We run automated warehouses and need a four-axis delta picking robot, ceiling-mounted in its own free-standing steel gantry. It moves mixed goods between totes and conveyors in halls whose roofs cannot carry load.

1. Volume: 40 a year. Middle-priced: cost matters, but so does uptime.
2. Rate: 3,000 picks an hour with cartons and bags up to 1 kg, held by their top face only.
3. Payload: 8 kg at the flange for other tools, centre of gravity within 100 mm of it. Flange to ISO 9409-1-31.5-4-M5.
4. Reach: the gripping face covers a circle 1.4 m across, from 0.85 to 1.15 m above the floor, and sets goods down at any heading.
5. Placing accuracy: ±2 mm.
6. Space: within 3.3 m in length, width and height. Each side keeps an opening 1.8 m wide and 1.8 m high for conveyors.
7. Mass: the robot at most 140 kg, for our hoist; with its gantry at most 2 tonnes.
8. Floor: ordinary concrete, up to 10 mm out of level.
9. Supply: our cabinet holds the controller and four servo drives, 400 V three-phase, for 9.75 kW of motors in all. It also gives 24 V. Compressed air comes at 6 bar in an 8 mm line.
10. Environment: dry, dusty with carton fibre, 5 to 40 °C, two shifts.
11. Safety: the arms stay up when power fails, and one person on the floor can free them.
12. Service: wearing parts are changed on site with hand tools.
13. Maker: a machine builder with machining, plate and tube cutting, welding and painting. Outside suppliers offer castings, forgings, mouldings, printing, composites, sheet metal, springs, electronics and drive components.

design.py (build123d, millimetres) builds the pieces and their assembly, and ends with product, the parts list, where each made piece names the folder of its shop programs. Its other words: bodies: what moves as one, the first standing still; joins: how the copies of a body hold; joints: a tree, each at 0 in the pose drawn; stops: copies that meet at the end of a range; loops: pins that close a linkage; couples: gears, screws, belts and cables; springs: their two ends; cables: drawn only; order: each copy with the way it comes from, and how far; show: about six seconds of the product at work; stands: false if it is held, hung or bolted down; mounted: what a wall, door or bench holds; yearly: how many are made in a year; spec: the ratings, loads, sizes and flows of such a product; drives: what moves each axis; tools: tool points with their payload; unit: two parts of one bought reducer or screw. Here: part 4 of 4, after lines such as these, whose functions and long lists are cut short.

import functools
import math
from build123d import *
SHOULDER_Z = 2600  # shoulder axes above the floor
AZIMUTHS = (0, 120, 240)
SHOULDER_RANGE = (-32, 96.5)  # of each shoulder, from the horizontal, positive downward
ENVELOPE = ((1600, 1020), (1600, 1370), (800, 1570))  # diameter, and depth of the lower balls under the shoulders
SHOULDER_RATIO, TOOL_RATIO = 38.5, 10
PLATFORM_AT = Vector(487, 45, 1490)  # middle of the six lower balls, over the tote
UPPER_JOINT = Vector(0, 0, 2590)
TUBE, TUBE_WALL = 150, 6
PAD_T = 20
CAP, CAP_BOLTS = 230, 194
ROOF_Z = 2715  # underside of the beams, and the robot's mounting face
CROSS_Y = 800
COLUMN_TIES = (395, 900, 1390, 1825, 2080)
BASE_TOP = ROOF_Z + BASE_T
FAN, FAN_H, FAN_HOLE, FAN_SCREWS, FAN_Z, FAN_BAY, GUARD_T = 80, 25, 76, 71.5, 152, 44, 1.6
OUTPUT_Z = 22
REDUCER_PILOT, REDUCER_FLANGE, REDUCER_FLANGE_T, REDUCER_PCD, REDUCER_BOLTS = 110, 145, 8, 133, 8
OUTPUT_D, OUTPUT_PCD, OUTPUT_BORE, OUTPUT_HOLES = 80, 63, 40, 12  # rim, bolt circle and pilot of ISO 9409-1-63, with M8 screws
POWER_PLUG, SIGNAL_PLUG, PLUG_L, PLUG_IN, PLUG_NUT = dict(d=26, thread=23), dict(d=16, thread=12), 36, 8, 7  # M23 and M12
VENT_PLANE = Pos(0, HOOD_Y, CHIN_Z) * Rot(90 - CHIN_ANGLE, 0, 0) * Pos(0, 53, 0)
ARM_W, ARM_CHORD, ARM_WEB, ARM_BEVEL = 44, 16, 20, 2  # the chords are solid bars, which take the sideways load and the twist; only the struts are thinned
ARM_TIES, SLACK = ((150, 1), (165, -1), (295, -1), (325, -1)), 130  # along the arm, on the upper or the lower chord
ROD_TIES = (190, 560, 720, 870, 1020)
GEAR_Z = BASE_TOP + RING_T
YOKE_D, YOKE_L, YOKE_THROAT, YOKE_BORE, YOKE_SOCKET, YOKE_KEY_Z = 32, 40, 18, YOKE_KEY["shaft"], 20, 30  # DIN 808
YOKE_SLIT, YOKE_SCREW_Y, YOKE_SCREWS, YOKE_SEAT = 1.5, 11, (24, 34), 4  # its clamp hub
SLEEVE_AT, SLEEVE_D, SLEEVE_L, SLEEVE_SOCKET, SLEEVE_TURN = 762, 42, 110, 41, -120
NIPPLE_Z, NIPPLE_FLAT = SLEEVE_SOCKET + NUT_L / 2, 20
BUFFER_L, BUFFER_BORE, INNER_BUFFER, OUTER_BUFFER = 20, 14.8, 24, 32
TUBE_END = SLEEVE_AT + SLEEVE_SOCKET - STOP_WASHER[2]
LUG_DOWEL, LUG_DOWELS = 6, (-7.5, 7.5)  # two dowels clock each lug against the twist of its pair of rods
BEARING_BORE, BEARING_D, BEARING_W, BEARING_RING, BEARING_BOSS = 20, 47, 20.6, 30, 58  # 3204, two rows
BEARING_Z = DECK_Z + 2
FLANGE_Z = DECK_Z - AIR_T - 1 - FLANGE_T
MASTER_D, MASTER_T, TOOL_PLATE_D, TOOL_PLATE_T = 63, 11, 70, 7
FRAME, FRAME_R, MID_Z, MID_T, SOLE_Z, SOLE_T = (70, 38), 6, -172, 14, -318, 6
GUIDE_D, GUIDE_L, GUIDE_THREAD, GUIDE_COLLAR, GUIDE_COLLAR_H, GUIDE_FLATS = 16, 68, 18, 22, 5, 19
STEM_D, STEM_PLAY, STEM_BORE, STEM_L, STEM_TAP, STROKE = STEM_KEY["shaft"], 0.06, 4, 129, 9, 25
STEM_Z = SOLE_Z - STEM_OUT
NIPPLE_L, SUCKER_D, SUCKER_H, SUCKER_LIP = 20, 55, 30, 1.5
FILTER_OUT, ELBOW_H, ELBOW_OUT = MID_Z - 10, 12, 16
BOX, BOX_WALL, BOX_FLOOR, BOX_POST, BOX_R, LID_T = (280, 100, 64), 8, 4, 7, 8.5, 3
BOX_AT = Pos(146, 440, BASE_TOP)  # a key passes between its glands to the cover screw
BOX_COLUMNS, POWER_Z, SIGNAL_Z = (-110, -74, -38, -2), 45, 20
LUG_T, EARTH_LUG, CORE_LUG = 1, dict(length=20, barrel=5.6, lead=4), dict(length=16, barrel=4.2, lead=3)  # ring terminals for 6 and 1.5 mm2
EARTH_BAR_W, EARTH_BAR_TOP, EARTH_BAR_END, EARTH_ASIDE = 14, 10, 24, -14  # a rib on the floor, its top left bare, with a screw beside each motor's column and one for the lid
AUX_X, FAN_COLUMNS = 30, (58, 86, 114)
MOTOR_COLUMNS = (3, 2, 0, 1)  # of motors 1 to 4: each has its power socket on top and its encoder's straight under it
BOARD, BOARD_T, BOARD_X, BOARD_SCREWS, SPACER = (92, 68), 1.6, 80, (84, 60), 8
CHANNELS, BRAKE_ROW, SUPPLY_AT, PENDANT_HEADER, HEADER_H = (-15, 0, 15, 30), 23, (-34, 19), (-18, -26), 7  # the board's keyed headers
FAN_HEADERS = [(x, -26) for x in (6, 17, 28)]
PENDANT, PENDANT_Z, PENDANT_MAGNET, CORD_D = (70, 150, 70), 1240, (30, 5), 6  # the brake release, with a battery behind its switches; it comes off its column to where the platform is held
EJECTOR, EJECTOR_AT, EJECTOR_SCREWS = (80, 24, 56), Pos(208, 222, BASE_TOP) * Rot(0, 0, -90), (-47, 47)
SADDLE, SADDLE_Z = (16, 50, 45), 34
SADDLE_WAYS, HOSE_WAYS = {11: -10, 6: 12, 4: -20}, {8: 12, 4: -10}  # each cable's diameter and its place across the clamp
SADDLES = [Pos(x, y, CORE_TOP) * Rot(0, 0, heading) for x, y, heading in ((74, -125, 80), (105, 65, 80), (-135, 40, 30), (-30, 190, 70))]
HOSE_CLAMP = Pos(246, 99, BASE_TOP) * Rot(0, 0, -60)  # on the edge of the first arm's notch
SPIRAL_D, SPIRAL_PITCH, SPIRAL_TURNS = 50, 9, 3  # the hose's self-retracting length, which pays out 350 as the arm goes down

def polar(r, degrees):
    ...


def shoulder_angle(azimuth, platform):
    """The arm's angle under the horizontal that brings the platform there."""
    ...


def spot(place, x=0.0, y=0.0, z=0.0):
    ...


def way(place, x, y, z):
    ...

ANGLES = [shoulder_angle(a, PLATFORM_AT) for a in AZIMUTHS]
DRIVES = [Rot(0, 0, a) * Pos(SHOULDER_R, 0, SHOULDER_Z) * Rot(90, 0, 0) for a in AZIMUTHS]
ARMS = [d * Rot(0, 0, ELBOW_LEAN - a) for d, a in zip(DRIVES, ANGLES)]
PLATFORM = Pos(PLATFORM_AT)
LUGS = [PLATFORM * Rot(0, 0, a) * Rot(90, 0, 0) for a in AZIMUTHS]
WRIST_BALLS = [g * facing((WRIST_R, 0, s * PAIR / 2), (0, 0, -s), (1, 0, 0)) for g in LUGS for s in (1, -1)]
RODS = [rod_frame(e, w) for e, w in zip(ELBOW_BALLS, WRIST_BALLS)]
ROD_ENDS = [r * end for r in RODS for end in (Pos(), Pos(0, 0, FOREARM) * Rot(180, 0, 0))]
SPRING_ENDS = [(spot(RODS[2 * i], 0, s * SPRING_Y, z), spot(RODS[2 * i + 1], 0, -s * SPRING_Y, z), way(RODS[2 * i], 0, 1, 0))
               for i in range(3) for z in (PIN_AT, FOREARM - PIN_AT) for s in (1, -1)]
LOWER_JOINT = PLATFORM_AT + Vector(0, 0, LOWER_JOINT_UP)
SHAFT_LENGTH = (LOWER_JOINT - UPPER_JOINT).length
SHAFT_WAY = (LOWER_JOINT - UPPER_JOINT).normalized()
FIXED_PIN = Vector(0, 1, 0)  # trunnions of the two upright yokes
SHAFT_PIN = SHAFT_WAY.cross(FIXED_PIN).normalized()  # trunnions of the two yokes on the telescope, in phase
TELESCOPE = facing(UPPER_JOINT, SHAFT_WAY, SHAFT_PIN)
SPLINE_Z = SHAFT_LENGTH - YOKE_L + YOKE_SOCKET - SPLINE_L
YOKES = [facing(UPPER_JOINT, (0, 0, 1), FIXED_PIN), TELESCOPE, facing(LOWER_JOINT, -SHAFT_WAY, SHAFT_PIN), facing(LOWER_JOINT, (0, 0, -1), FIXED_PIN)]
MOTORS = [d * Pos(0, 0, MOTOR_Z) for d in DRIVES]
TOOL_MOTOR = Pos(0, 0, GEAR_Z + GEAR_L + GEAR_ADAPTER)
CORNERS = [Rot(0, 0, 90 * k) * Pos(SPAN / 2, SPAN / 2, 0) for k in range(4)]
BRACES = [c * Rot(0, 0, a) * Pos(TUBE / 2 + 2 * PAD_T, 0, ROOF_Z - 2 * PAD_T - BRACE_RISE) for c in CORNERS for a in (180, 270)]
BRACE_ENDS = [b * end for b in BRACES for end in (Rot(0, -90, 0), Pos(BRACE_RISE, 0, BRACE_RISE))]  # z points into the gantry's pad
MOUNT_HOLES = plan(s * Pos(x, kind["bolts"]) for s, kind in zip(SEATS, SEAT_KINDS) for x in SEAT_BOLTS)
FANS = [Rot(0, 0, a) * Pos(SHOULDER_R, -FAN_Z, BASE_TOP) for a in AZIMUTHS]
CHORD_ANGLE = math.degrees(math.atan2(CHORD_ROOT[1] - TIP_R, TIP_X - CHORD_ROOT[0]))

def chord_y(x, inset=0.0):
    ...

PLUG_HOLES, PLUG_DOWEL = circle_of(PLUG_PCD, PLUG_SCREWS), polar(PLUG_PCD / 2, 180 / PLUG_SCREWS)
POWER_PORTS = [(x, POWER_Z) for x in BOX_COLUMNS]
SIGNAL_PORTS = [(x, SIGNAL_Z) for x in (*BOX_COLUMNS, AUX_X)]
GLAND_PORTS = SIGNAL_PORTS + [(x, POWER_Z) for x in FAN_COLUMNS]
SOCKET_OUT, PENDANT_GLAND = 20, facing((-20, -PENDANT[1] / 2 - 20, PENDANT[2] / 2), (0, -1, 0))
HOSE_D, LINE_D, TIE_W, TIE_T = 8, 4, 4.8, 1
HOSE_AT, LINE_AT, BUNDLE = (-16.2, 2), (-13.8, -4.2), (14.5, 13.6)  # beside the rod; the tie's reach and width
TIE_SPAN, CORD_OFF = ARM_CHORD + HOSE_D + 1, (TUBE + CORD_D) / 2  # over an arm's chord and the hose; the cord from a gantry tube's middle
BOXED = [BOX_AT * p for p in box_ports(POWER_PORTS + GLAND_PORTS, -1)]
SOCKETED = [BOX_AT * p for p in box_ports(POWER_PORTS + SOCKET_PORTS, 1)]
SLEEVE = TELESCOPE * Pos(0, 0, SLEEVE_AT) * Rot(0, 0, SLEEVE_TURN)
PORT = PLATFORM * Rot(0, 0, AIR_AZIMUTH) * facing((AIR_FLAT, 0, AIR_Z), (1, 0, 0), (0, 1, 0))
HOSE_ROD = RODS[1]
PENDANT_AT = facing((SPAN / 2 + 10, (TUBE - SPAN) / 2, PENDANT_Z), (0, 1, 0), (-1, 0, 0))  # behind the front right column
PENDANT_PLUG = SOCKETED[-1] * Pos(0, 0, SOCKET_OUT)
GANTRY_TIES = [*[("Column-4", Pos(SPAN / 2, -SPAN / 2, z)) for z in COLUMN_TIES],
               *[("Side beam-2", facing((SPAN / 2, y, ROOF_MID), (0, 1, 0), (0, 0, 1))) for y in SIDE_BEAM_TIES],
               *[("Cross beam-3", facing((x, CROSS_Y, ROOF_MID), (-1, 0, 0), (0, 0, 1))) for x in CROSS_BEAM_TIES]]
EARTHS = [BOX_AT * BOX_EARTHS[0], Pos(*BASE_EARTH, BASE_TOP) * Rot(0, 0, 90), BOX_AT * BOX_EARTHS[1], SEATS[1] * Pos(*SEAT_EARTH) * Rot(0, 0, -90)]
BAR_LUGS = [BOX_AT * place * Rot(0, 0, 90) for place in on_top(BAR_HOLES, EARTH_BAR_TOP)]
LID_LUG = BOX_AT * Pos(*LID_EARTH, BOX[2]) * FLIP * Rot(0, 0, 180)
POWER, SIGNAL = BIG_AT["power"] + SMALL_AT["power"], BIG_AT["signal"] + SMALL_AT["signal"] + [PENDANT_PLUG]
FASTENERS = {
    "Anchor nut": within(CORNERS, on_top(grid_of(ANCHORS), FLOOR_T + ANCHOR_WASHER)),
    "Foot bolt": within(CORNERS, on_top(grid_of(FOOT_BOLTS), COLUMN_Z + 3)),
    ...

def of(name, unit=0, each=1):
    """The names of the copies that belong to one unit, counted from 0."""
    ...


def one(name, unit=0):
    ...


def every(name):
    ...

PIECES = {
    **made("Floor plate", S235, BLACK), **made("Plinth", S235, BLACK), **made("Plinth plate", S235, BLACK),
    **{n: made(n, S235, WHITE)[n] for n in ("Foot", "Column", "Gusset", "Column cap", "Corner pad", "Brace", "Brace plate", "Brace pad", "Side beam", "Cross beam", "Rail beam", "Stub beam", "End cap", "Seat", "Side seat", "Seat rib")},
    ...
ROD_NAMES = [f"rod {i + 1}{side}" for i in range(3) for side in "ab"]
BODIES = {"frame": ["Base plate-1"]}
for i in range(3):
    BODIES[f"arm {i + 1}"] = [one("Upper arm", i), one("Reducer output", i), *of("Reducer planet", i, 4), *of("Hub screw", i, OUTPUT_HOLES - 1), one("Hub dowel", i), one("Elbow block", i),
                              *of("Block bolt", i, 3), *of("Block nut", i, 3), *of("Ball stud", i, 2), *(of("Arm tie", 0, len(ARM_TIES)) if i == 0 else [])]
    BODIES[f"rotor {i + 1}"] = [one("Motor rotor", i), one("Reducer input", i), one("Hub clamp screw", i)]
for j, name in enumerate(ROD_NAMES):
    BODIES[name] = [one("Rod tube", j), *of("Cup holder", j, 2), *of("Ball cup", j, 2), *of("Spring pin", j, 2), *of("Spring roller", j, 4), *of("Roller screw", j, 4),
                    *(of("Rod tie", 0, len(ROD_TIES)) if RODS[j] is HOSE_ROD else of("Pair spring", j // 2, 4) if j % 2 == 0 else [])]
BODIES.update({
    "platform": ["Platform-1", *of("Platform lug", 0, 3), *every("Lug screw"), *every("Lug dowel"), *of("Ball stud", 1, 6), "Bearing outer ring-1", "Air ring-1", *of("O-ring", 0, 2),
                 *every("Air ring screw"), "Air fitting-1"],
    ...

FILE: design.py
Z_AXIS = (0, 0, 1)
BALL_RANGE = [-65, 65]  # one figure for the turn about the stud, which is free, and the swing, which is 41 degrees to each side of square
SLIDE_IN, SLIDE_OUT = SLEEVE_AT + SLEEVE_L + BUFFER_L + YOKE_L - SHAFT_LENGTH, TUBE_END - BUFFER_L - SPLINE_Z


JOINT_LIMIT = 45  # of a universal joint
BEND_A, BEND_B = -math.degrees(math.atan2(SHAFT_WAY.X, -SHAFT_WAY.Z)), math.degrees(math.asin(SHAFT_WAY.Y))


def bend(now):
    return [round(-JOINT_LIMIT - now, 1), round(JOINT_LIMIT - now, 1)]


def hinge(name, on, moves, at, axis, **more):
    return {"name": name, "type": "hinge", "on": on, "moves": moves, "at": at, "axis": axis, **more}


JOINTS = [
    *[hinge(f"shoulder {i + 1}", "frame", f"arm {i + 1}", spot(d, z=OUTPUT_Z + 30), way(d, 0, 0, -1), range=[round(limit - ANGLES[i], 1) for limit in SHOULDER_RANGE]) for i, d in enumerate(DRIVES)],
    *[hinge(f"motor {i + 1}", "frame", f"rotor {i + 1}", spot(m, z=12), way(m, 0, 0, -1)) for i, m in enumerate(MOTORS)],
    *[{"name": f"elbow {name[4:]}", "type": "ball", "on": f"arm {j // 2 + 1}", "moves": name, "at": RODS[j].position, "axis": way(RODS[j], 0, 0, 1), "range": BALL_RANGE} for j, name in enumerate(ROD_NAMES)],
    {"name": "wrist", "type": "ball", "on": ROD_NAMES[0], "moves": "platform", "at": WRIST_BALLS[0].position, "axis": way(RODS[0], 0, 0, 1), "range": BALL_RANGE},
    hinge("tool turn", "frame", "drive shaft", (0, 0, GEAR_Z + 10), Z_AXIS, range=[-180, 180]),  # the controller's range: the shaft itself turns without end
    hinge("motor 4", "frame", "rotor 4", spot(TOOL_MOTOR, z=9), Z_AXIS),
    hinge("upper joint a", "drive shaft", "upper cross", UPPER_JOINT, FIXED_PIN, range=bend(BEND_A)),
    hinge("upper joint b", "upper cross", "outer tube", UPPER_JOINT, SHAFT_PIN, range=bend(BEND_B)),
    {"name": "telescope", "type": "slide", "on": "outer tube", "moves": "inner shaft", "at": spot(SLEEVE, z=NIPPLE_Z), "axis": SHAFT_WAY, "range": [SLIDE_IN, SLIDE_OUT]},
    hinge("lower joint a", "inner shaft", "lower cross", LOWER_JOINT, SHAFT_PIN, range=bend(-BEND_B)),
    hinge("lower joint b", "lower cross", "spindle", LOWER_JOINT, FIXED_PIN, range=bend(-BEND_A)),
    {"name": "cup stroke", "type": "slide", "on": "spindle", "moves": "stem", "at": spot(PLATFORM, z=SOLE_Z + GUIDE_L / 2), "axis": Z_AXIS, "range": [0, STROKE]},
]
LOOPS = [*[{"type": "ball", "between": [name, "platform"], "at": WRIST_BALLS[j].position, "axis": way(RODS[j], 0, 0, 1)} for j, name in enumerate(ROD_NAMES) if j],
         *[{"between": ["spindle", "platform"], "at": spot(PLATFORM, z=BEARING_Z + k * BEARING_W), "axis": Z_AXIS} for k in (0.25, 0.75)]]  # the two rows of one bearing

# ---------------------------------------------------------------- joins; the gantry's welds are MAG fillets, the tubes are bonded with epoxy
ROOF_BEAM = ("Cross beam-4", "Side beam-2", "Side beam-1", "Cross beam-4", "Cross beam-1", "Side beam-1", "Side beam-2", "Cross beam-1")  # over each brace
CORNER_BEAM = ("Side beam-2", "Side beam-1", "Side beam-1", "Side beam-2")
SEAT_NAMES, SEAT_BEAM = ("Seat-1", "Seat-2", "Side seat-1"), ("Cross beam-2", "Cross beam-3", "Rail beam-1")
WELDS = [
    *[pair for k in range(4) for pair in ((one("Plinth", k), one("Floor plate", k)), (one("Plinth", k), one("Plinth plate", k)), (one("Column", k), one("Foot", k)), (one("Column", k), one("Column cap", k)), (one("Corner pad", k), CORNER_BEAM[k]),
                                          (one("End cap", k), one("Side beam", k // 2)), (one("Cross beam", k), "Side beam-1"), (one("Cross beam", k), "Side beam-2"),
                                          *[(one("Stub beam", k), beam) for beam in of("Cross beam", k % 2, 2)], (one("Rail beam", k // 2), one("Cross beam", 1 + k % 2)),
                                          *[(gusset, one(on, k)) for gusset in of("Gusset", k, 4) for on in ("Column", "Foot")])],
    *[pair for j in range(8) for pair in (*[(one("Brace", j), plate) for plate in of("Brace plate", j, 2)], (one("Brace pad", 2 * j), one("Column", j // 2)), (one("Brace pad", 2 * j + 1), ROOF_BEAM[j]))],
    *[pair for k in range(3) for pair in ((SEAT_NAMES[k], SEAT_BEAM[k]), *[(rib, on) for rib in of("Seat rib", k, 2) for on in (SEAT_NAMES[k], SEAT_BEAM[k])])],
]
JOINS = [
    *[[a, b, "weld"] for a, b in WELDS],
    *[[one("Bracket dowel", k), one("Bracket", k // 2), "press"] for k in range(6)],
    *[[pin, "Base plate-1", "press"] for pin in every("Seat pin")],
    *[[one("Cover insert", k), one("Drive cover", k // 4), "press"] for k in range(12)],  # knurled, and melted in
    *[[seal, "Base plate-1", "press"] for seal in of("Power grommet", 0, 3) + of("Signal grommet", 0, 3)],
    *[join for i in range(3) for join in ([one("Hub dowel", i), one("Upper arm", i), "press"], [one("Reducer input", i), one("Motor rotor", i), "clamp"])],
    *[[pin, "Platform-1", "press"] for pin in every("Lug dowel")],
    *[join for k in range(12) for join in ([one("Cup holder", k), one("Rod tube", k // 2), "glue"], [one("Ball cup", k), one("Cup holder", k), "press"], [one("Spring pin", k), one("Cup holder", k), "press"])],
    *[[one("Yoke", k), shaft, "clamp"] for k, shaft in enumerate(("Drive shaft-1", "Tube plug-1", "Spline shaft-1", "Spindle-1"))],
    ["Bearing inner ring-1", "Spindle-1", "press"],
    ["Inner buffer-1", "Spline shaft-1", "press"], ["Outer buffer-1", "Spline shaft-1", "press"],
    ["Tool gear input-1", "Tool motor rotor-1", "clamp"], ["Clamp bush-1", "Tool gear output-1", "clamp"], ["Clamp bush-1", "Drive shaft-1", "clamp"],
    ["Tube ferrule-1", "Outer tube-1", "glue"], ["Spline sleeve-1", "Outer tube-1", "glue"], ["Ferrule dowel-1", "Tube plug-1", "press"],
    ["Stem buffer-1", "Cup stem-1", "press"], ["Stem circlip-1", "Cup stem-1", "snap"],
    ["Circlip-1", "Spindle-1", "snap"], ["Bush circlip-1", "Spline sleeve-1", "snap"], ["Flange dowel-1", "Spindle-1", "press"], ["Stem key-1", "Cup stem-1", "press"],
    ["Suction cup-1", "Cup nipple-1", "press"],  # stretched over a barb
    *[[tie, "Upper arm-1", "tie"] for tie in of("Arm tie", 0, len(ARM_TIES))], *[[tie, "Rod tube-2", "tie"] for tie in of("Rod tie", 0, len(ROD_TIES))],
    *[[one("Gantry tie", k), tube, "tie"] for k, (tube, place) in enumerate(GANTRY_TIES)], ["Pendant magnet-1", "Release pendant-1", "glue"], ["Pendant magnet-1", "Column-4", "magnet"],
]


# ---------------------------------------------------------------- order of assembly
def put(names, direction=None, travel=None, **more):
    return {"put": [names] if isinstance(names, str) else names, **({"from": direction, "travel": travel} if direction is not None else {}), **more}


def fasten(name, unit=0, each=None, travel=60):
    each = each or len(FASTENERS[name])
    return put(of(name, unit, each), way(FASTENERS[name][unit * each], 0, 0, 1), travel)


def group(name, *steps):
    return {"group": name, "steps": list(steps)}


def motor_parts(name, i):
    return [*[one(f"{name} {part}", i) for part in ("frame", "stator", "rotor", "brake", "encoder", "cap")], *of(f"{name} bearing", i, 2)]


def plug_in(name, places, k, travel):
    return put([one(name, k), one(f"{name} nut", k)], way(places[k], 0, 0, 1), travel)


def earth(k):
    return put(one("Earth lug", k), way(EARTHS[k], 0, 0, 1), 10), fasten("Earth screw", k, 1, 12)


def yoke_key(k):
    return put(one("Yoke key", k), way(YOKES[k], 0, 1, 0), 10)


def clamp_yoke(k):
    return fasten("Yoke screw", k, len(YOKE_SCREWS), 25)


ABOVE, BELOW = (0, 0, 1), (0, 0, -1)


def gantry_steps():
    for k, corner in enumerate(CORNERS):
        yield group(f"plinth {k + 1}", put(one("Floor plate", k)), put(one("Plinth", k), ABOVE, 30), put(one("Plinth plate", k), ABOVE, 30))
        yield group(f"column {k + 1}", put(one("Foot", k)), put(one("Column", k), ABOVE, 30),
                    *[put(gusset, way(corner * Rot(0, 0, 90 * n), 1, 0, 1), 60) for n, gusset in enumerate(of("Gusset", k, 4))], put(one("Column cap", k), ABOVE, 30),
                    *[put(one("Brace pad", 2 * j), way(BRACES[j], 1, 0, 0), 30) for j in (2 * k, 2 * k + 1)])
        yield from (put(f"@plinth {k + 1}", ABOVE, 30), put(f"@column {k + 1}", ABOVE, 30))
    yield from (put(of("Foot washer", 0, 16), ABOVE, 10), fasten("Foot bolt"))
    yield group("roof", put("Side beam-1"), put(of("Cross beam", 0, 4), ABOVE, 160), put("Side beam-2", (1, 0, 0), 30), put(of("Rail beam", 0, 2) + of("Stub beam", 0, 4), ABOVE, 160),
                put(["End cap-1", "End cap-3"], (0, -1, 0), 20), put(["End cap-2", "End cap-4"], (0, 1, 0), 20),
                put([*of("Corner pad", 0, 4), *[one("Brace pad", 2 * j + 1) for j in range(8)], *SEAT_NAMES], BELOW, 30), put(of("Seat rib", 0, 6), ABOVE, 160))
    yield from (put("@roof", ABOVE, 50), fasten("Cap bolt"))
    for j, brace in enumerate(BRACES):
        yield group(f"brace {j + 1}", put(one("Brace", j)), *[put(one("Brace plate", n), way(BRACE_ENDS[n], 0, 0, 1), 30) for n in (2 * j, 2 * j + 1)])
        yield from (put(f"@brace {j + 1}", way(brace, 1, 0, -1), 60), 
                    *[put(of("Brace bolt", 2 * n + k, 2), path=[way(BRACE_ENDS[n], 0, 0, -1) * 40, way(BRACE_ENDS[n], 0, side, 0) * 80]) for n in (2 * j, 2 * j + 1) for k, side in enumerate((1, -1))])
    yield from (put(of("Floor anchor", 0, 16), ABOVE, 30), put(of("Anchor washer", 0, 16), ABOVE, 60), fasten("Anchor nut"))  # drilled through the plates, once the gantry is level

def head_steps():
    for i, (d, arm) in enumerate(zip(DRIVES, ARMS)):
        back, front = way(d, 0, 0, 1), way(d, 0, 0, -1)
        reducer = [*[one(f"Reducer {part}", i) for part in ("housing", "output", "seal", "input bearing", "input")], *of("Reducer planet", i, 4), *of("Reducer taper bearing", i, 2)]
        yield group(f"arm {i + 1}", put(one("Upper arm", i)), fasten("Hub dowel", i, 1, 20), put(one("Elbow block", i), way(arm, 1, 0, 0), 40), fasten("Block bolt", i, 3), fasten("Block nut", i, 3, 20),
                    put(one("Ball stud", 2 * i), back, 25), put(one("Ball stud", 2 * i + 1), front, 25))
        yield group(f"drive {i + 1}", put(one("Bracket", i)), fasten("Bracket dowel", i, 2, 20), put(reducer, back, 40), fasten("Reducer screw", i, REDUCER_BOLTS, 25), fasten("Hub clamp screw", i, 1, 35),
                    put(one("Motor adapter", i), back, 40), fasten("Adapter screw", i, 4), put(motor_parts("Motor", i), back, 60), fasten("Motor screw", i, 4, 30), fasten("Access plug", i, 1, 15),
                    put(f"@arm {i + 1}", front, 20), fasten("Hub screw", i, OUTPUT_HOLES - 1))
        yield group(f"cover {i + 1}", put(one("Drive cover", i)), fasten("Cover insert", i, 4, 12), put(one("Vent plate", i), way(d * VENT_PLANE, 0, 0, 1), 10), fasten("Vent screw", i, 4, 15), fasten("Vent nut", i, 4, 10))
    yield group("drive shaft", put("Drive shaft-1"), put("Key-1", (-1, 0, 0), 10), yoke_key(0))
    yield group("tool drive", put("Adapter ring-1"), put([f"Tool gear {part}-1" for part in ("housing", "output", "adapter", "input")], ABOVE, 60), fasten("Gear screw", travel=30),
                put("Clamp bush-1", BELOW, 40), put("@drive shaft", BELOW, 40), fasten("Bush screw", travel=30))
    yield group("box", put("Connector box-1"), put(of("Power gland", 0, 4) + of("Signal gland", 0, len(GLAND_PORTS)), (0, -1, 0), 15),
                put([*of("Power socket", 0, 3), "Tool power socket-1", *of("Signal socket", 0, 4), "Supply socket-1", "Pendant socket-1"], (0, 1, 0), 15),
                put(of("Board spacer", 0, 4), ABOVE, 70), put("Brake board-1", ABOVE, 60), fasten("Board screw"))
    yield group("lid", put("Box lid-1"), fasten("Lid earth screw", travel=15), put(one("Core lug", len(BAR_LUGS)), BELOW, 15), fasten("Lid earth nut", travel=15))
    # The head is built, wired and tried on the bench; each motor's plugs are locked from the open sides before its cover goes on.
    yield group("head", put("Base plate-1"), fasten("Seat pin", travel=20), put(of("Stop pad", 0, 3), BELOW, 20), fasten("Pad screw", travel=25),
                *[step for i in range(3) for step in (put(f"@drive {i + 1}", BELOW, 20), fasten("Bracket screw", i, 4, 80), plug_in("Power plug", POWER, i, 90), plug_in("Encoder plug", SIGNAL, i, 90))],
                *[step for i in range(3) for step in (put(f"@cover {i + 1}", BELOW, 220), fasten("Cover screw", i, 4, 70))],
                put(of("Power grommet", 0, 3) + of("Signal grommet", 0, 3), ABOVE, 15), put(of("Fan", 0, 3), ABOVE, 40), put(of("Fan guard", 0, 3), ABOVE, 10), fasten("Fan screw", travel=45),
                put("@tool drive", ABOVE, 170), fasten("Ring screw", travel=40), put(motor_parts("Tool motor", 0), ABOVE, 40), fasten("Tool motor screw", travel=25),
                fasten("Gear clamp screw", travel=55), fasten("Gear plug", travel=12), plug_in("Power plug", POWER, 3, 15), plug_in("Encoder plug", SIGNAL, 3, 15),
                put("Ejector-1", ABOVE, 20), fasten("Ejector screw", travel=20), put([*of("Cable clamp", 0, len(SADDLES)), "Hose clamp-1"], ABOVE, 20), fasten("Cable clamp screw"),
                put("@box", ABOVE, 20), fasten("Box screw", travel=80), put(of("Core lug", 0, len(BAR_LUGS)), ABOVE, 60), put(every("Earth screw")[len(EARTHS):], ABOVE, 65),
                put("@lid", ABOVE, 25), fasten("Lid screw", travel=15), *earth(0), *earth(1), *earth(2))
    yield group("pendant", put("Release pendant-1"), put("Pendant magnet-1", way(PENDANT_AT, 0, 0, -1), 10))
    yield from (put("@head", ABOVE, 600), put(of("Mounting washer", 0, len(MOUNT_HOLES)), BELOW, 10), fasten("Mounting bolt", travel=45), *earth(3),
                put("@pendant", way(PENDANT_AT, 0, 0, 1), 20), plug_in("Encoder plug", SIGNAL, 4, 15), put(of("Gantry tie", 0, len(GANTRY_TIES)), in_place="tied"))


def linkage_steps():
    across = way(SLEEVE, 1, 0, 0)
    yield group("spline", put(["Spline bush-1", "Spline shaft-1"]), put("Bush key-1", -across, 10))
    yield group("plug", put("Tube plug-1"), fasten("Ferrule dowel", travel=12), yoke_key(1))
    # The tube is bonded while it is empty; the shaft is pushed up to its open end for the buffer, the collar and the guide disc.
    yield group("slide", put("Spline sleeve-1"), put("Stop washer-1", -SHAFT_WAY, 50), put("Outer tube-1", -SHAFT_WAY, 50), put("Tube ferrule-1", -SHAFT_WAY, 45), fasten("Port screw", travel=10),
                put("@spline", SHAFT_WAY, 600), put("Bush circlip-1", SHAFT_WAY, 320), fasten("Sleeve screw", travel=15), put("Grease nipple-1", across, 10),
                *[put(name, -SHAFT_WAY, 320) for name in ("Inner buffer-1", "Stop collar-1", "Guide disc-1")], fasten("Disc screw", travel=320),
                put("@plug", -SHAFT_WAY, 15), *[put(screw, path=[SHAFT_WAY * 15, way(TELESCOPE, x, y, 0) * 40]) for screw, (x, y) in zip(every("Ferrule screw"), PLUG_HOLES)],
                put("Outer buffer-1", SHAFT_WAY, 45), yoke_key(2), put(["Yoke-1", "Cross-1", "Yoke-2"], -SHAFT_WAY, 25), clamp_yoke(1))
    yield group("air ring", put("Air ring-1"), put("O-ring-2", ABOVE, 10), put("O-ring-1", BELOW, 10), put("Air fitting-1", way(PORT, 0, 0, 1), 10))
    yield group("platform", put("Platform-1"), *[fasten("Lug dowel", i, len(LUG_DOWELS), 12) for i in range(3)],
                put(["Bearing outer ring-1", "Bearing inner ring-1"], BELOW, 25), put("@air ring", BELOW, 10), fasten("Air ring screw", travel=30),
                put("Spindle-1", BELOW, 70), put("Circlip-1", ABOVE, 30), fasten("Flange dowel", travel=10), put("Flange seal-1", BELOW, 10), put("Changer master-1", BELOW, 10), fasten("Flange screw", travel=20),
                yoke_key(3), put(["Yoke-3", "Cross-2", "Yoke-4"], ABOVE, 25), clamp_yoke(3),
                *[step for i, lug in enumerate(LUGS) for step in (put(one("Platform lug", i), way(lug, 1, 0, 0), 12), fasten("Lug screw", i, 2, 50),
                                                                  put(one("Ball stud", 6 + 2 * i), way(lug, 0, 0, 1), 25), put(one("Ball stud", 7 + 2 * i), way(lug, 0, 0, -1), 25))])
    yield from (put("@slide", BELOW, 25), clamp_yoke(0), put("@platform", SHAFT_WAY, 25), clamp_yoke(2))
    for j, rod in enumerate(RODS):  # bonded in a length jig
        ends = [(k, ROD_ENDS[k]) for k in (2 * j, 2 * j + 1)]
        yield group(ROD_NAMES[j], put(one("Rod tube", j)), *[step for k, end in ends for step in (
            put(one("Cup holder", k), way(end, 0, 0, -1), 70), put(one("Ball cup", k), way(end, 1, 0, 0), 20), put(one("Spring pin", k), way(end, 0, 1, 0), 50),
            *[step for n, s in enumerate((1, -1)) for step in (put(one("Spring roller", 2 * k + n), way(end, 0, s, 0), 20), fasten("Roller screw", 2 * k + n, 1, 12))])])
        yield put(f"@{ROD_NAMES[j]}", path=[way(rod, -1, 0, 0) * 25, Vector(*polar(60, AZIMUTHS[j // 2])), way(rod, 0, 0, 1) * 200])
        if j % 2:
            yield put(of("Pair spring", j // 2, 4), in_place="opened")  # stretched and hooked over the rollers
    yield group("tool", put("Changer plate-1"), put(of("Upper post", 0, 4), BELOW, 10), put("Mid plate-1", BELOW, 30), put(of("Lower post", 0, 4), BELOW, 25), put("@sole", BELOW, 100), fasten("Sole screw", travel=20),
                put("Vacuum filter-1", path=[(0, 0, -7), (0, -60, 0)]))
    yield from (put("@tool", BELOW, 12), put(of("Arm tie", 0, len(ARM_TIES)) + of("Rod tie", 0, len(ROD_TIES)), in_place="tied"))


def sole_steps():
    yield group("stem", put("Cup stem-1"), put("Stem key-1", (-1, 0, 0), 10))
    yield group("sole", put("Sole plate-1"), put("Stem guide-1", ABOVE, 20), put("@stem", BELOW, 80), *[put(name, ABOVE, 12) for name in ("Stem buffer-1", "Stem washer-1", "Stem circlip-1", "Stem elbow-1")],
                put("Stem spring-1", BELOW, 60), put("Cup nipple-1", BELOW, 10), put("Suction cup-1", BELOW, 10))


# ---------------------------------------------------------------- cables and hoses
def on(body, place, point=(0, 0, 0), along=(0, 0, 1)):
    return [body, spot(place, *point), way(place, *along)]


def over_base(x, y, height, along):
    return ["frame", (x, y, BASE_TOP + height), along]


def motor_cable(d, finish, plug_at, port, *between):
    """From a motor's plug, over the base plate, through its gland to the socket behind it."""
    riser = [over_base(plug_at.position.X, plug_at.position.Y, 2, ABOVE)] if plug_at.position.Z < ROOF_Z else []
    return {"d": d, "finish": finish, "through": [on("frame", plug_at, (0, 0, PLUG_L)), *riser, *between, *into_box(port)]}


def power_cable(k, *between):
    return motor_cable(11, ORANGE, POWER[k], MOTOR_COLUMNS[k], *between)


def encoder_cable(k, *between):
    return motor_cable(6, SHEATH, SIGNAL[k], len(POWER_PORTS) + MOTOR_COLUMNS[k], *between)


def in_lug(kind, place, sense):
    return on("frame", place, (kind["length"] / 2 + 4, 0, kind["barrel"] / 2 + 0.2), (sense, 0, 0))


def earth_lead(kind, *through):
    return {"d": kind["lead"], "finish": "#7fb23a plastic", "through": list(through)}


def through_clamp(place, across):
    return [on("frame", place, (x, across, SADDLE_Z), EAST) for x in (-SADDLE[0] / 2, SADDLE[0] / 2)]


def clamped(d, *saddles):
    return [point for k in saddles for point in through_clamp(SADDLES[k], SADDLE_WAYS[d])]


def spiral():
    """The hose's coils, in the air beyond its clamp."""
    middle = HOSE_CLAMP * Pos(40, HOSE_WAYS[HOSE_D] + SPIRAL_D / 2, SADDLE_Z)
    return [on("frame", middle * Rot(0, 0, a), (0, -SPIRAL_D / 2, SPIRAL_PITCH * a / 360), (math.pi * SPIRAL_D, 0, SPIRAL_PITCH)) for a in range(0, 360 * SPIRAL_TURNS + 1, 90)]


def into_box(port):
    return [on("frame", BOXED[port], (0, 0, 30), (0, 0, -1)), on("frame", SOCKETED[port], (0, 0, -12))]


def to_header(x, y):
    return on("frame", BOX_AT, (BOARD_X + x, y, BOX_FLOOR + SPACER + BOARD_T + HEADER_H), BELOW)


def board_lead(d, header, *before):
    """A lead inside the box, down to a header of the board."""
    return {"d": d, "finish": "grey plastic", "through": [*[on("frame", BOX_AT, *point) for point in before], to_header(*header)]}


def fan_lead(k, gland, *between):
    entry = BOXED[len(POWER_PORTS + SIGNAL_PORTS) + gland]
    return {"d": 4, "finish": SHEATH, "through": [on("frame", FANS[k], (2 - FAN / 2, 25, FAN_H), ABOVE), *between, *[on("frame", entry, (0, 0, z), BELOW) for z in (30, -BOX_WALL)], to_header(*FAN_HEADERS[gland])]}


def on_arm(point, along):
    return on("arm 1", ARMS[0], point, along)


def on_chord(tie, d, aside=0.0):
    """Inside one of the arm's chords, under a tie."""
    x, s = ARM_TIES[tie]
    return on_arm((x, s * chord_y(x, ARM_CHORD + d / 2 + 0.5), -ARM_W / 2 + d / 2 + 0.5 + aside), (*polar(1, -s * CHORD_ANGLE), 0))


def on_rod(point, along=(0, 0, 1)):
    return on(ROD_NAMES[1], HOSE_ROD, point, along)


def round_the_elbow(out):
    """Across the last window, and in a loop outside the elbow that gives the rod its swing."""
    return [on_arm((395, -6 - out, -29), (1, 0.5, -0.05)), on_arm((500, 24 - out, -32), (1, 0.1, -0.1)), on_arm((605 - out, -out, -66 - out), (0.6, -0.7, -0.4)), on_rod((-28 - out, -45 - out, 70), (0.05, 0.15, 1))]


def tied(ties):
    return [on("frame", place, (CORD_OFF, 0, 0)) for tube, place in ties]


NORTH, ORANGE, SHEATH = (0, 1, 0), "#e06a28 rubber", "black rubber"
SOCKET_BACK, SOUTH, EAST = BOX[1] / 2 - 12, (0, -1, 0), (1, 0, 0)
LID_SLACK = (((16, 26, 26), ABOVE), ((16, 8, 38), SOUTH), ((4, -24, 32), (-1, -0.3, 0)), ((-20, -24, 48), ABOVE))  # lets the lid be swung open
UP_THE_COLUMN = GANTRY_TIES[2:len(COLUMN_TIES)]  # the lower two hold only the cabinet's cables
# Supply: the cabinet is left out; its cables end at nine sockets of the connector box. The tenth takes the brake release pendant.
#   400 V three-phase from one servo drive a motor: 9.2 A (28 A peak) for each shoulder on M23, 2.4 A (7 A peak) for axis 4 on M17; cable 4 x 1.5 + 2 x 1 mm2.
#   Each drive has its breaker in the cabinet. The fourth core of each motor's cable and the earth pin of its socket go to a screw of their own on the box's earth bar,
#   and a fifth screw bonds the lid; leads of 6 mm2 go on from the box to the base plate and to the gantry.
#   24 V, 0.8 A a brake, from each drive's brake output on the pair in that cable. Both its cores pass the resting contacts of a relay on the brake board, with no common
#   return, and a 36 V suppressor across the coil lets the brake close in its catalogue time.
#   5 V, 0.2 A an encoder, from its drive, with the data, on six cores of the signal cable; the other two take the motor's thermal protector to its drive.
#   24 V service supply, fused at 5 A in the cabinet, on the L-coded socket, which stands apart from the motors' columns: the three fans (0.2 A each) and the brake release
#   through the board, whose 2 A fuse guards the pendant's socket and cord, and the ejector (0.15 A), whose valve and vacuum switch go to the controller's I/O on two more pins.
#   Brake release: the pendant's key changes one brake's relay over from its drive to the pendant's feed, which is live there only while the button is held.
#   The service supply gives that feed and charges the pendant's battery, which takes over when the supply fails; a diode keeps the fans and the ejector from draining it.
#   The stop button is on the cabinet, and stops in category 1 (SS1, IEC 61800-5-2): the drives brake together along the planned path, and so inside the envelope,
#   and 0.3 s later its two-channel relay takes their torque off and drops the brakes. If the mains fails they brake so on their own DC link; a drive that trips shorts
#   its motor's windings until the brake holds. After a zero is set they run at 100 mm/s and a quarter of their rated torque over the weight, until a reference point is proved.
#   Compressed air, 6 bar: the cell's 8 mm line is left out; it plugs into the free end of the ejector.
CABLES = [
    *[earth_lead(EARTH_LUG, in_lug(EARTH_LUG, EARTHS[k], 1), in_lug(EARTH_LUG, EARTHS[k + 1], -1)) for k in (0, 2)],
    *[earth_lead(CORE_LUG, on("frame", BOX_AT, (x - 4, SOCKET_BACK, POWER_Z - 7), SOUTH), on("frame", BOX_AT, (x + EARTH_ASIDE + 3, 25, 25), (-0.4, 0, -1)), in_lug(CORE_LUG, lug, -1))
      for x, lug in zip(BOX_COLUMNS, BAR_LUGS)],
    earth_lead(CORE_LUG, in_lug(CORE_LUG, BAR_LUGS[-1], 1), *[on("frame", BOX_AT, *point) for point in LID_SLACK], in_lug(CORE_LUG, LID_LUG, -1)),
    power_cable(0, over_base(110, -195, 62, (-1, 0.7, 0.2)), *clamped(11, 0, 1), over_base(142, 230, 60, (0.1, 1, -0.1))),
    power_cable(1, over_base(112, 290, POWER_Z, NORTH)),
    power_cable(2, over_base(-215, -5, 60, (1, 0.35, 0.15)), *clamped(11, 2, 3), over_base(18, 290, 52, (0.4, 1, -0.1))),
    power_cable(3),
    encoder_cable(0, over_base(128, -320, 36, (-0.7, 0.7, 0.3)), over_base(64, -200, 62, (-0.2, 1, 0.1)), *clamped(6, 0, 1),
                  over_base(116, 180, 60, (0.25, 1, -0.2)), over_base(134, 262, SIGNAL_Z + 4, (0.2, 1, -0.2))),
    encoder_cable(1, over_base(198, 310, SIGNAL_Z + 11, (-1, 0.1, 0)), over_base(140, 315, SIGNAL_Z + 11, (-1, 0.15, 0))),
    encoder_cable(2, over_base(-342, 40, SIGNAL_Z + 10, (1, -0.1, 0.2)), over_base(-210, 22, 60, (1, 0.1, 0.15)), *clamped(6, 2, 3), over_base(5, 298, SIGNAL_Z + 10, (0.6, 1, -0.3))),
    encoder_cable(3, over_base(25, 215, 130, (0.1, 0.4, -1)), over_base(55, 300, SIGNAL_Z + 8, (0.4, 1, -0.4))),
    {"d": 5, "finish": SHEATH, "through": [on("frame", EJECTOR_AT, (-25, -EJECTOR[1] / 2, 20), SOUTH), over_base(172, 275, SIGNAL_Z, NORTH), *into_box(len(POWER_PORTS + SIGNAL_PORTS) - 1)]},
    fan_lead(0, 2, over_base(114, -95, 58, (0, 1, 0.2)), *clamped(4, 1), over_base(200, 160, 70, (0.7, 1, 0)), over_base(252, 285, 58, (0.2, 1, -0.2))),
    fan_lead(1, 0, over_base(85, 168, 46, (1, 0.4, 0)), over_base(165, 240, 44, (0.6, 1, 0))),
    fan_lead(2, 1, over_base(-158, -8, 58, (0.5, 1, 0.4)), *clamped(4, 2), over_base(-40, 80, 45, (1, 0.4, -0.1)), over_base(110, 135, 38, (1, 0.7, 0)), over_base(184, 245, 50, (0.5, 1, 0.1))),
    {"d": CORD_D, "finish": SHEATH, "through": [  # the pendant's cord; the length that hangs is coiled, and reaches 4 m
        on("frame", PENDANT_AT * PENDANT_GLAND, (0, 0, -20)), on("frame", PENDANT_AT, (-20, -600, 25), (0, -1, 0)), on("frame", PENDANT_AT, (-52, -660, 25), (-1, 0, 0)),
        on("frame", PENDANT_AT, (-84, -600, 20), (0, 1, 0)), *tied(UP_THE_COLUMN), on("frame", CORNERS[3], (0, CAP / 2 + 10, ROOF_Z - PAD_T)),
        on("frame", CORNERS[3], (45, 65, ROOF_Z + TUBE + 20), (0.8, -0.7, 0.2)), *tied(GANTRY_TIES[len(COLUMN_TIES):]),
        ["frame", (260, CROSS_Y - 40, ROOF_Z + TUBE + 10), (-1, -0.6, 0)], on("frame", PENDANT_PLUG, (0, 0, PLUG_L), BELOW)]},
    board_lead(2.5, SUPPLY_AT, ((AUX_X + 2, SOCKET_BACK, SIGNAL_Z + 4), (0, -1, 0.6)), ((AUX_X + 8, SUPPLY_AT[1] + 5, 32), (1, -0.8, 0))),
    board_lead(3, PENDANT_HEADER, ((AUX_X, SOCKET_BACK, POWER_Z), SOUTH), ((BOARD_X + PENDANT_HEADER[0] - 8, -10, 36), (0.5, -1, -0.2))),
    *[board_lead(3.5, (x, BRAKE_ROW), ((port, SOCKET_BACK, POWER_Z + 7.5), SOUTH), ((port + 22, 10 + 4 * k, POWER_Z + 12), EAST), ((BOARD_X + x - 28, 10 + 4 * k, POWER_Z + 12), EAST))
      for k, (x, port) in enumerate(zip(CHANNELS[::-1], BOX_COLUMNS))],
    {"d": HOSE_D, "finish": "black plastic", "through": [  # vacuum, from the ejector to the air ring
        on("frame", EJECTOR_AT, (EJECTOR[0] / 2, 0, 40), EAST), *through_clamp(HOSE_CLAMP, HOSE_WAYS[HOSE_D]), *spiral(), over_base(335, 40, 50, (1, -0.35, -0.5)),
        on_arm((282, 14, -31), (0.25, -1, 0.05)), on_chord(3, HOSE_D), *round_the_elbow(0), *[on_rod((*HOSE_AT, z)) for z in ROD_TIES],
        on("platform", PLATFORM, (70, 90, 140), (-0.2, 0.3, -1)), on("platform", PLATFORM, (68, 118, -5), (0, 0, -1)), on("platform", PORT, (0, 0, 22), (0, 0, -1))]},
    {"d": LINE_D, "finish": "black plastic", "through": [  # from the tee back to the vacuum switch, with a hanging loop beside the hub and another under the arm
        on("frame", EJECTOR_AT, (EJECTOR[0] / 2, 0, 22), EAST), *through_clamp(HOSE_CLAMP, HOSE_WAYS[LINE_D]), over_base(252, 62, 5, (0, -0.2, -1)), over_base(240, 55, -130, (-0.1, 0, -1)),
        over_base(210, 48, -180, (-1, -0.2, 0)), on_arm((70, 10, -36), (0.5, 1, 0.1)), on_chord(0, LINE_D), on_arm((174, 10, -28), (-0.1, -1, -0.05)),
        on_arm((168, -70, -28), (0, -1, 0)), on_arm((200, -SLACK, -28), (1, 0, 0)), on_arm((238, -70, -28), (0.15, 1, 0)), on_arm((262, -28, -20), (1, 0.1, 0.5)),
        *[on_chord(k, LINE_D, HOSE_D + 0.5) for k in (2, 3)], *round_the_elbow(10), *[on_rod((*LINE_AT, z)) for z in ROD_TIES[:3]], on_rod((-15, -36, sum(ROD_TIES[2:4]) / 2)),
        *[on_rod((*LINE_AT, z)) for z in ROD_TIES[3:]], on("platform", PLATFORM, (72, 110, 130), (-0.3, 0.3, -1)),
        on("platform", PLATFORM, (35, 125, -25), (-0.4, -0.3, -1)), on("platform", PORT, (10, 0, 12), (-1, 0, 0))]},
    {"d": 4, "finish": "black plastic", "through": [  # the coil from the filter to the stem
        on("spindle", PLATFORM, (0, 0, FILTER_OUT), BELOW), on("spindle", PLATFORM, (28, 0, -204), (1, 0, -0.1)), on("spindle", PLATFORM, (44, -17, -208), (0, -1, -0.1)),
        on("spindle", PLATFORM, (0, -42, -217), (-1, 0, -0.2)), on("spindle", PLATFORM, (-44, -20, -226), (0, 1, -0.2)),
        on("stem", PLATFORM, (-ELBOW_OUT, 0, STEM_Z + STEM_L + ELBOW_H), (1, 0, 0))]},
]


def in_envelope(x, y, z):
    (_, top), (wide, middle), (narrow, bottom) = ENVELOPE
    depth = SHOULDER_Z - z
    return top <= depth <= bottom and 2 * math.hypot(x, y) <= wide - (wide - narrow) * max(0, depth - middle) / (bottom - middle)


def go(x, y, z, seconds, **more):
    assert in_envelope(x, y, z)
    return {"move": {**{f"shoulder {i + 1}": round(shoulder_angle(a, Vector(x, y, z)) - ANGLES[i], 1) for i, a in enumerate(AZIMUTHS)}, **{k.replace("_", " "): v for k, v in more.items()}}, "seconds": seconds}


PICK_X, PICK_Y, TRAVEL_Z = PLATFORM_AT
SHOW = [go(PICK_X, PICK_Y, 1220, 0.7, cup_stroke=15), go(PICK_X, PICK_Y, TRAVEL_Z, 0.6, cup_stroke=0), go(-450, -380, TRAVEL_Z, 1.1, tool_turn=150), go(-450, -380, 1330, 0.5),
        go(-450, -380, TRAVEL_Z, 0.4), go(-300, 350, TRAVEL_Z, 0.9, tool_turn=-90), go(-300, 350, 1250, 0.5), go(-300, 350, TRAVEL_Z, 0.5), go(PICK_X, PICK_Y, TRAVEL_Z, 0.9, tool_turn=0)]

product = {
    "name": "Overhead delta picking robot",
    "yearly": 40,
    "pieces": PIECES,
    "bodies": BODIES,
    "joins": JOINS,
    "joints": JOINTS,
    "loops": LOOPS,
    "stops": [{"joint": "telescope", "at": SLIDE_OUT, "between": ["Inner buffer-1", "Stop washer-1"]}, {"joint": "telescope", "at": SLIDE_IN, "between": ["Outer buffer-1", "Spline sleeve-1"]},
              {"joint": "cup stroke", "at": 0, "between": ["Stem buffer-1", "Stem guide-1"]}, {"joint": "cup stroke", "at": STROKE, "between": ["Cup stem-1", "Stem guide-1"]}],
    "couples": [*[{"follows": f"motor {i + 1}", "drive": f"shoulder {i + 1}", "ratio": SHOULDER_RATIO, "between": [one("Reducer input", i), one("Reducer output", i)], "unit": True} for i in range(3)],
                {"follows": "motor 4", "drive": "tool turn", "ratio": TOOL_RATIO, "between": ["Tool gear input-1", "Tool gear output-1"], "unit": True}],
    "drives": [*[{"joint": f"shoulder {i + 1}", "by": [one("Motor stator", i), one("Motor rotor", i)], "rated": 340, "peak": 530, "speed": 467, "brake": True} for i in range(3)],
               {"joint": "tool turn", "by": ["Tool motor stator-1", "Tool motor rotor-1"], "rated": 22, "peak": 60, "speed": 1200, "brake": True}],
    # The payload is the flange's, for any tool on the changer, with its centre of gravity within 100 of the flange (25 Nm of tilt at 3 g).
    # The slim suction tool that is fitted is rated for goods to 1 kg: at 2.5 g they need 34 N of its cup in a lift and 59 N in a move sideways,
    # and it holds 183 N at 0.9 bar, or 123 N on a carton at 0.6. The stem's spring keeps it on its stop to 2.9 g downward.
    "tools": [{"on": "Changer master-1", "at": spot(PLATFORM, z=FLANGE_Z - MASTER_T), "payload_kg": 8}],
    # The pair springs hang between two rods and are listed with the first of them
    "springs": [*[{"copy": one("Pair spring", k), "from": [ROD_NAMES[k // 4 * 2], a], "to": [ROD_NAMES[k // 4 * 2 + 1], b]} for k, (a, b, pin) in enumerate(SPRING_ENDS)],
                {"copy": "Stem spring-1", "from": ["spindle", spot(PLATFORM, z=SOLE_Z)], "to": ["stem", spot(PLATFORM, z=STEM_Z)]}],
    "stands": False,  # it is bolted down
    "mounted": of("Floor plate", 0, 4) + of("Floor anchor", 0, 16),
    "cables": CABLES,
    "order": [*gantry_steps(), *head_steps(), *sole_steps(), *linkage_steps()],
    "show": SHOW,
    "spec": {"grams": 115000 + 1450000 + 145000,  # the robot, the gantry as an estimate, and its four floor plates
             "volts": 400, "watts": 9750,
             # a vacuum: 0.9 bar under the room's pressure
             "flows": [{"of": "air", "bar": 0.9, "in": spot(PLATFORM, z=STEM_Z - NIPPLE_L - 3), "out": spot(PLATFORM, 2 - ELBOW_OUT, 0, STEM_Z + STEM_L + ELBOW_H), "bore": 3},
                       {"of": "air", "bar": 0.9, "in": spot(PLATFORM, z=FILTER_OUT + 2), "out": spot(PORT, z=24), "bore": 3}]},
}
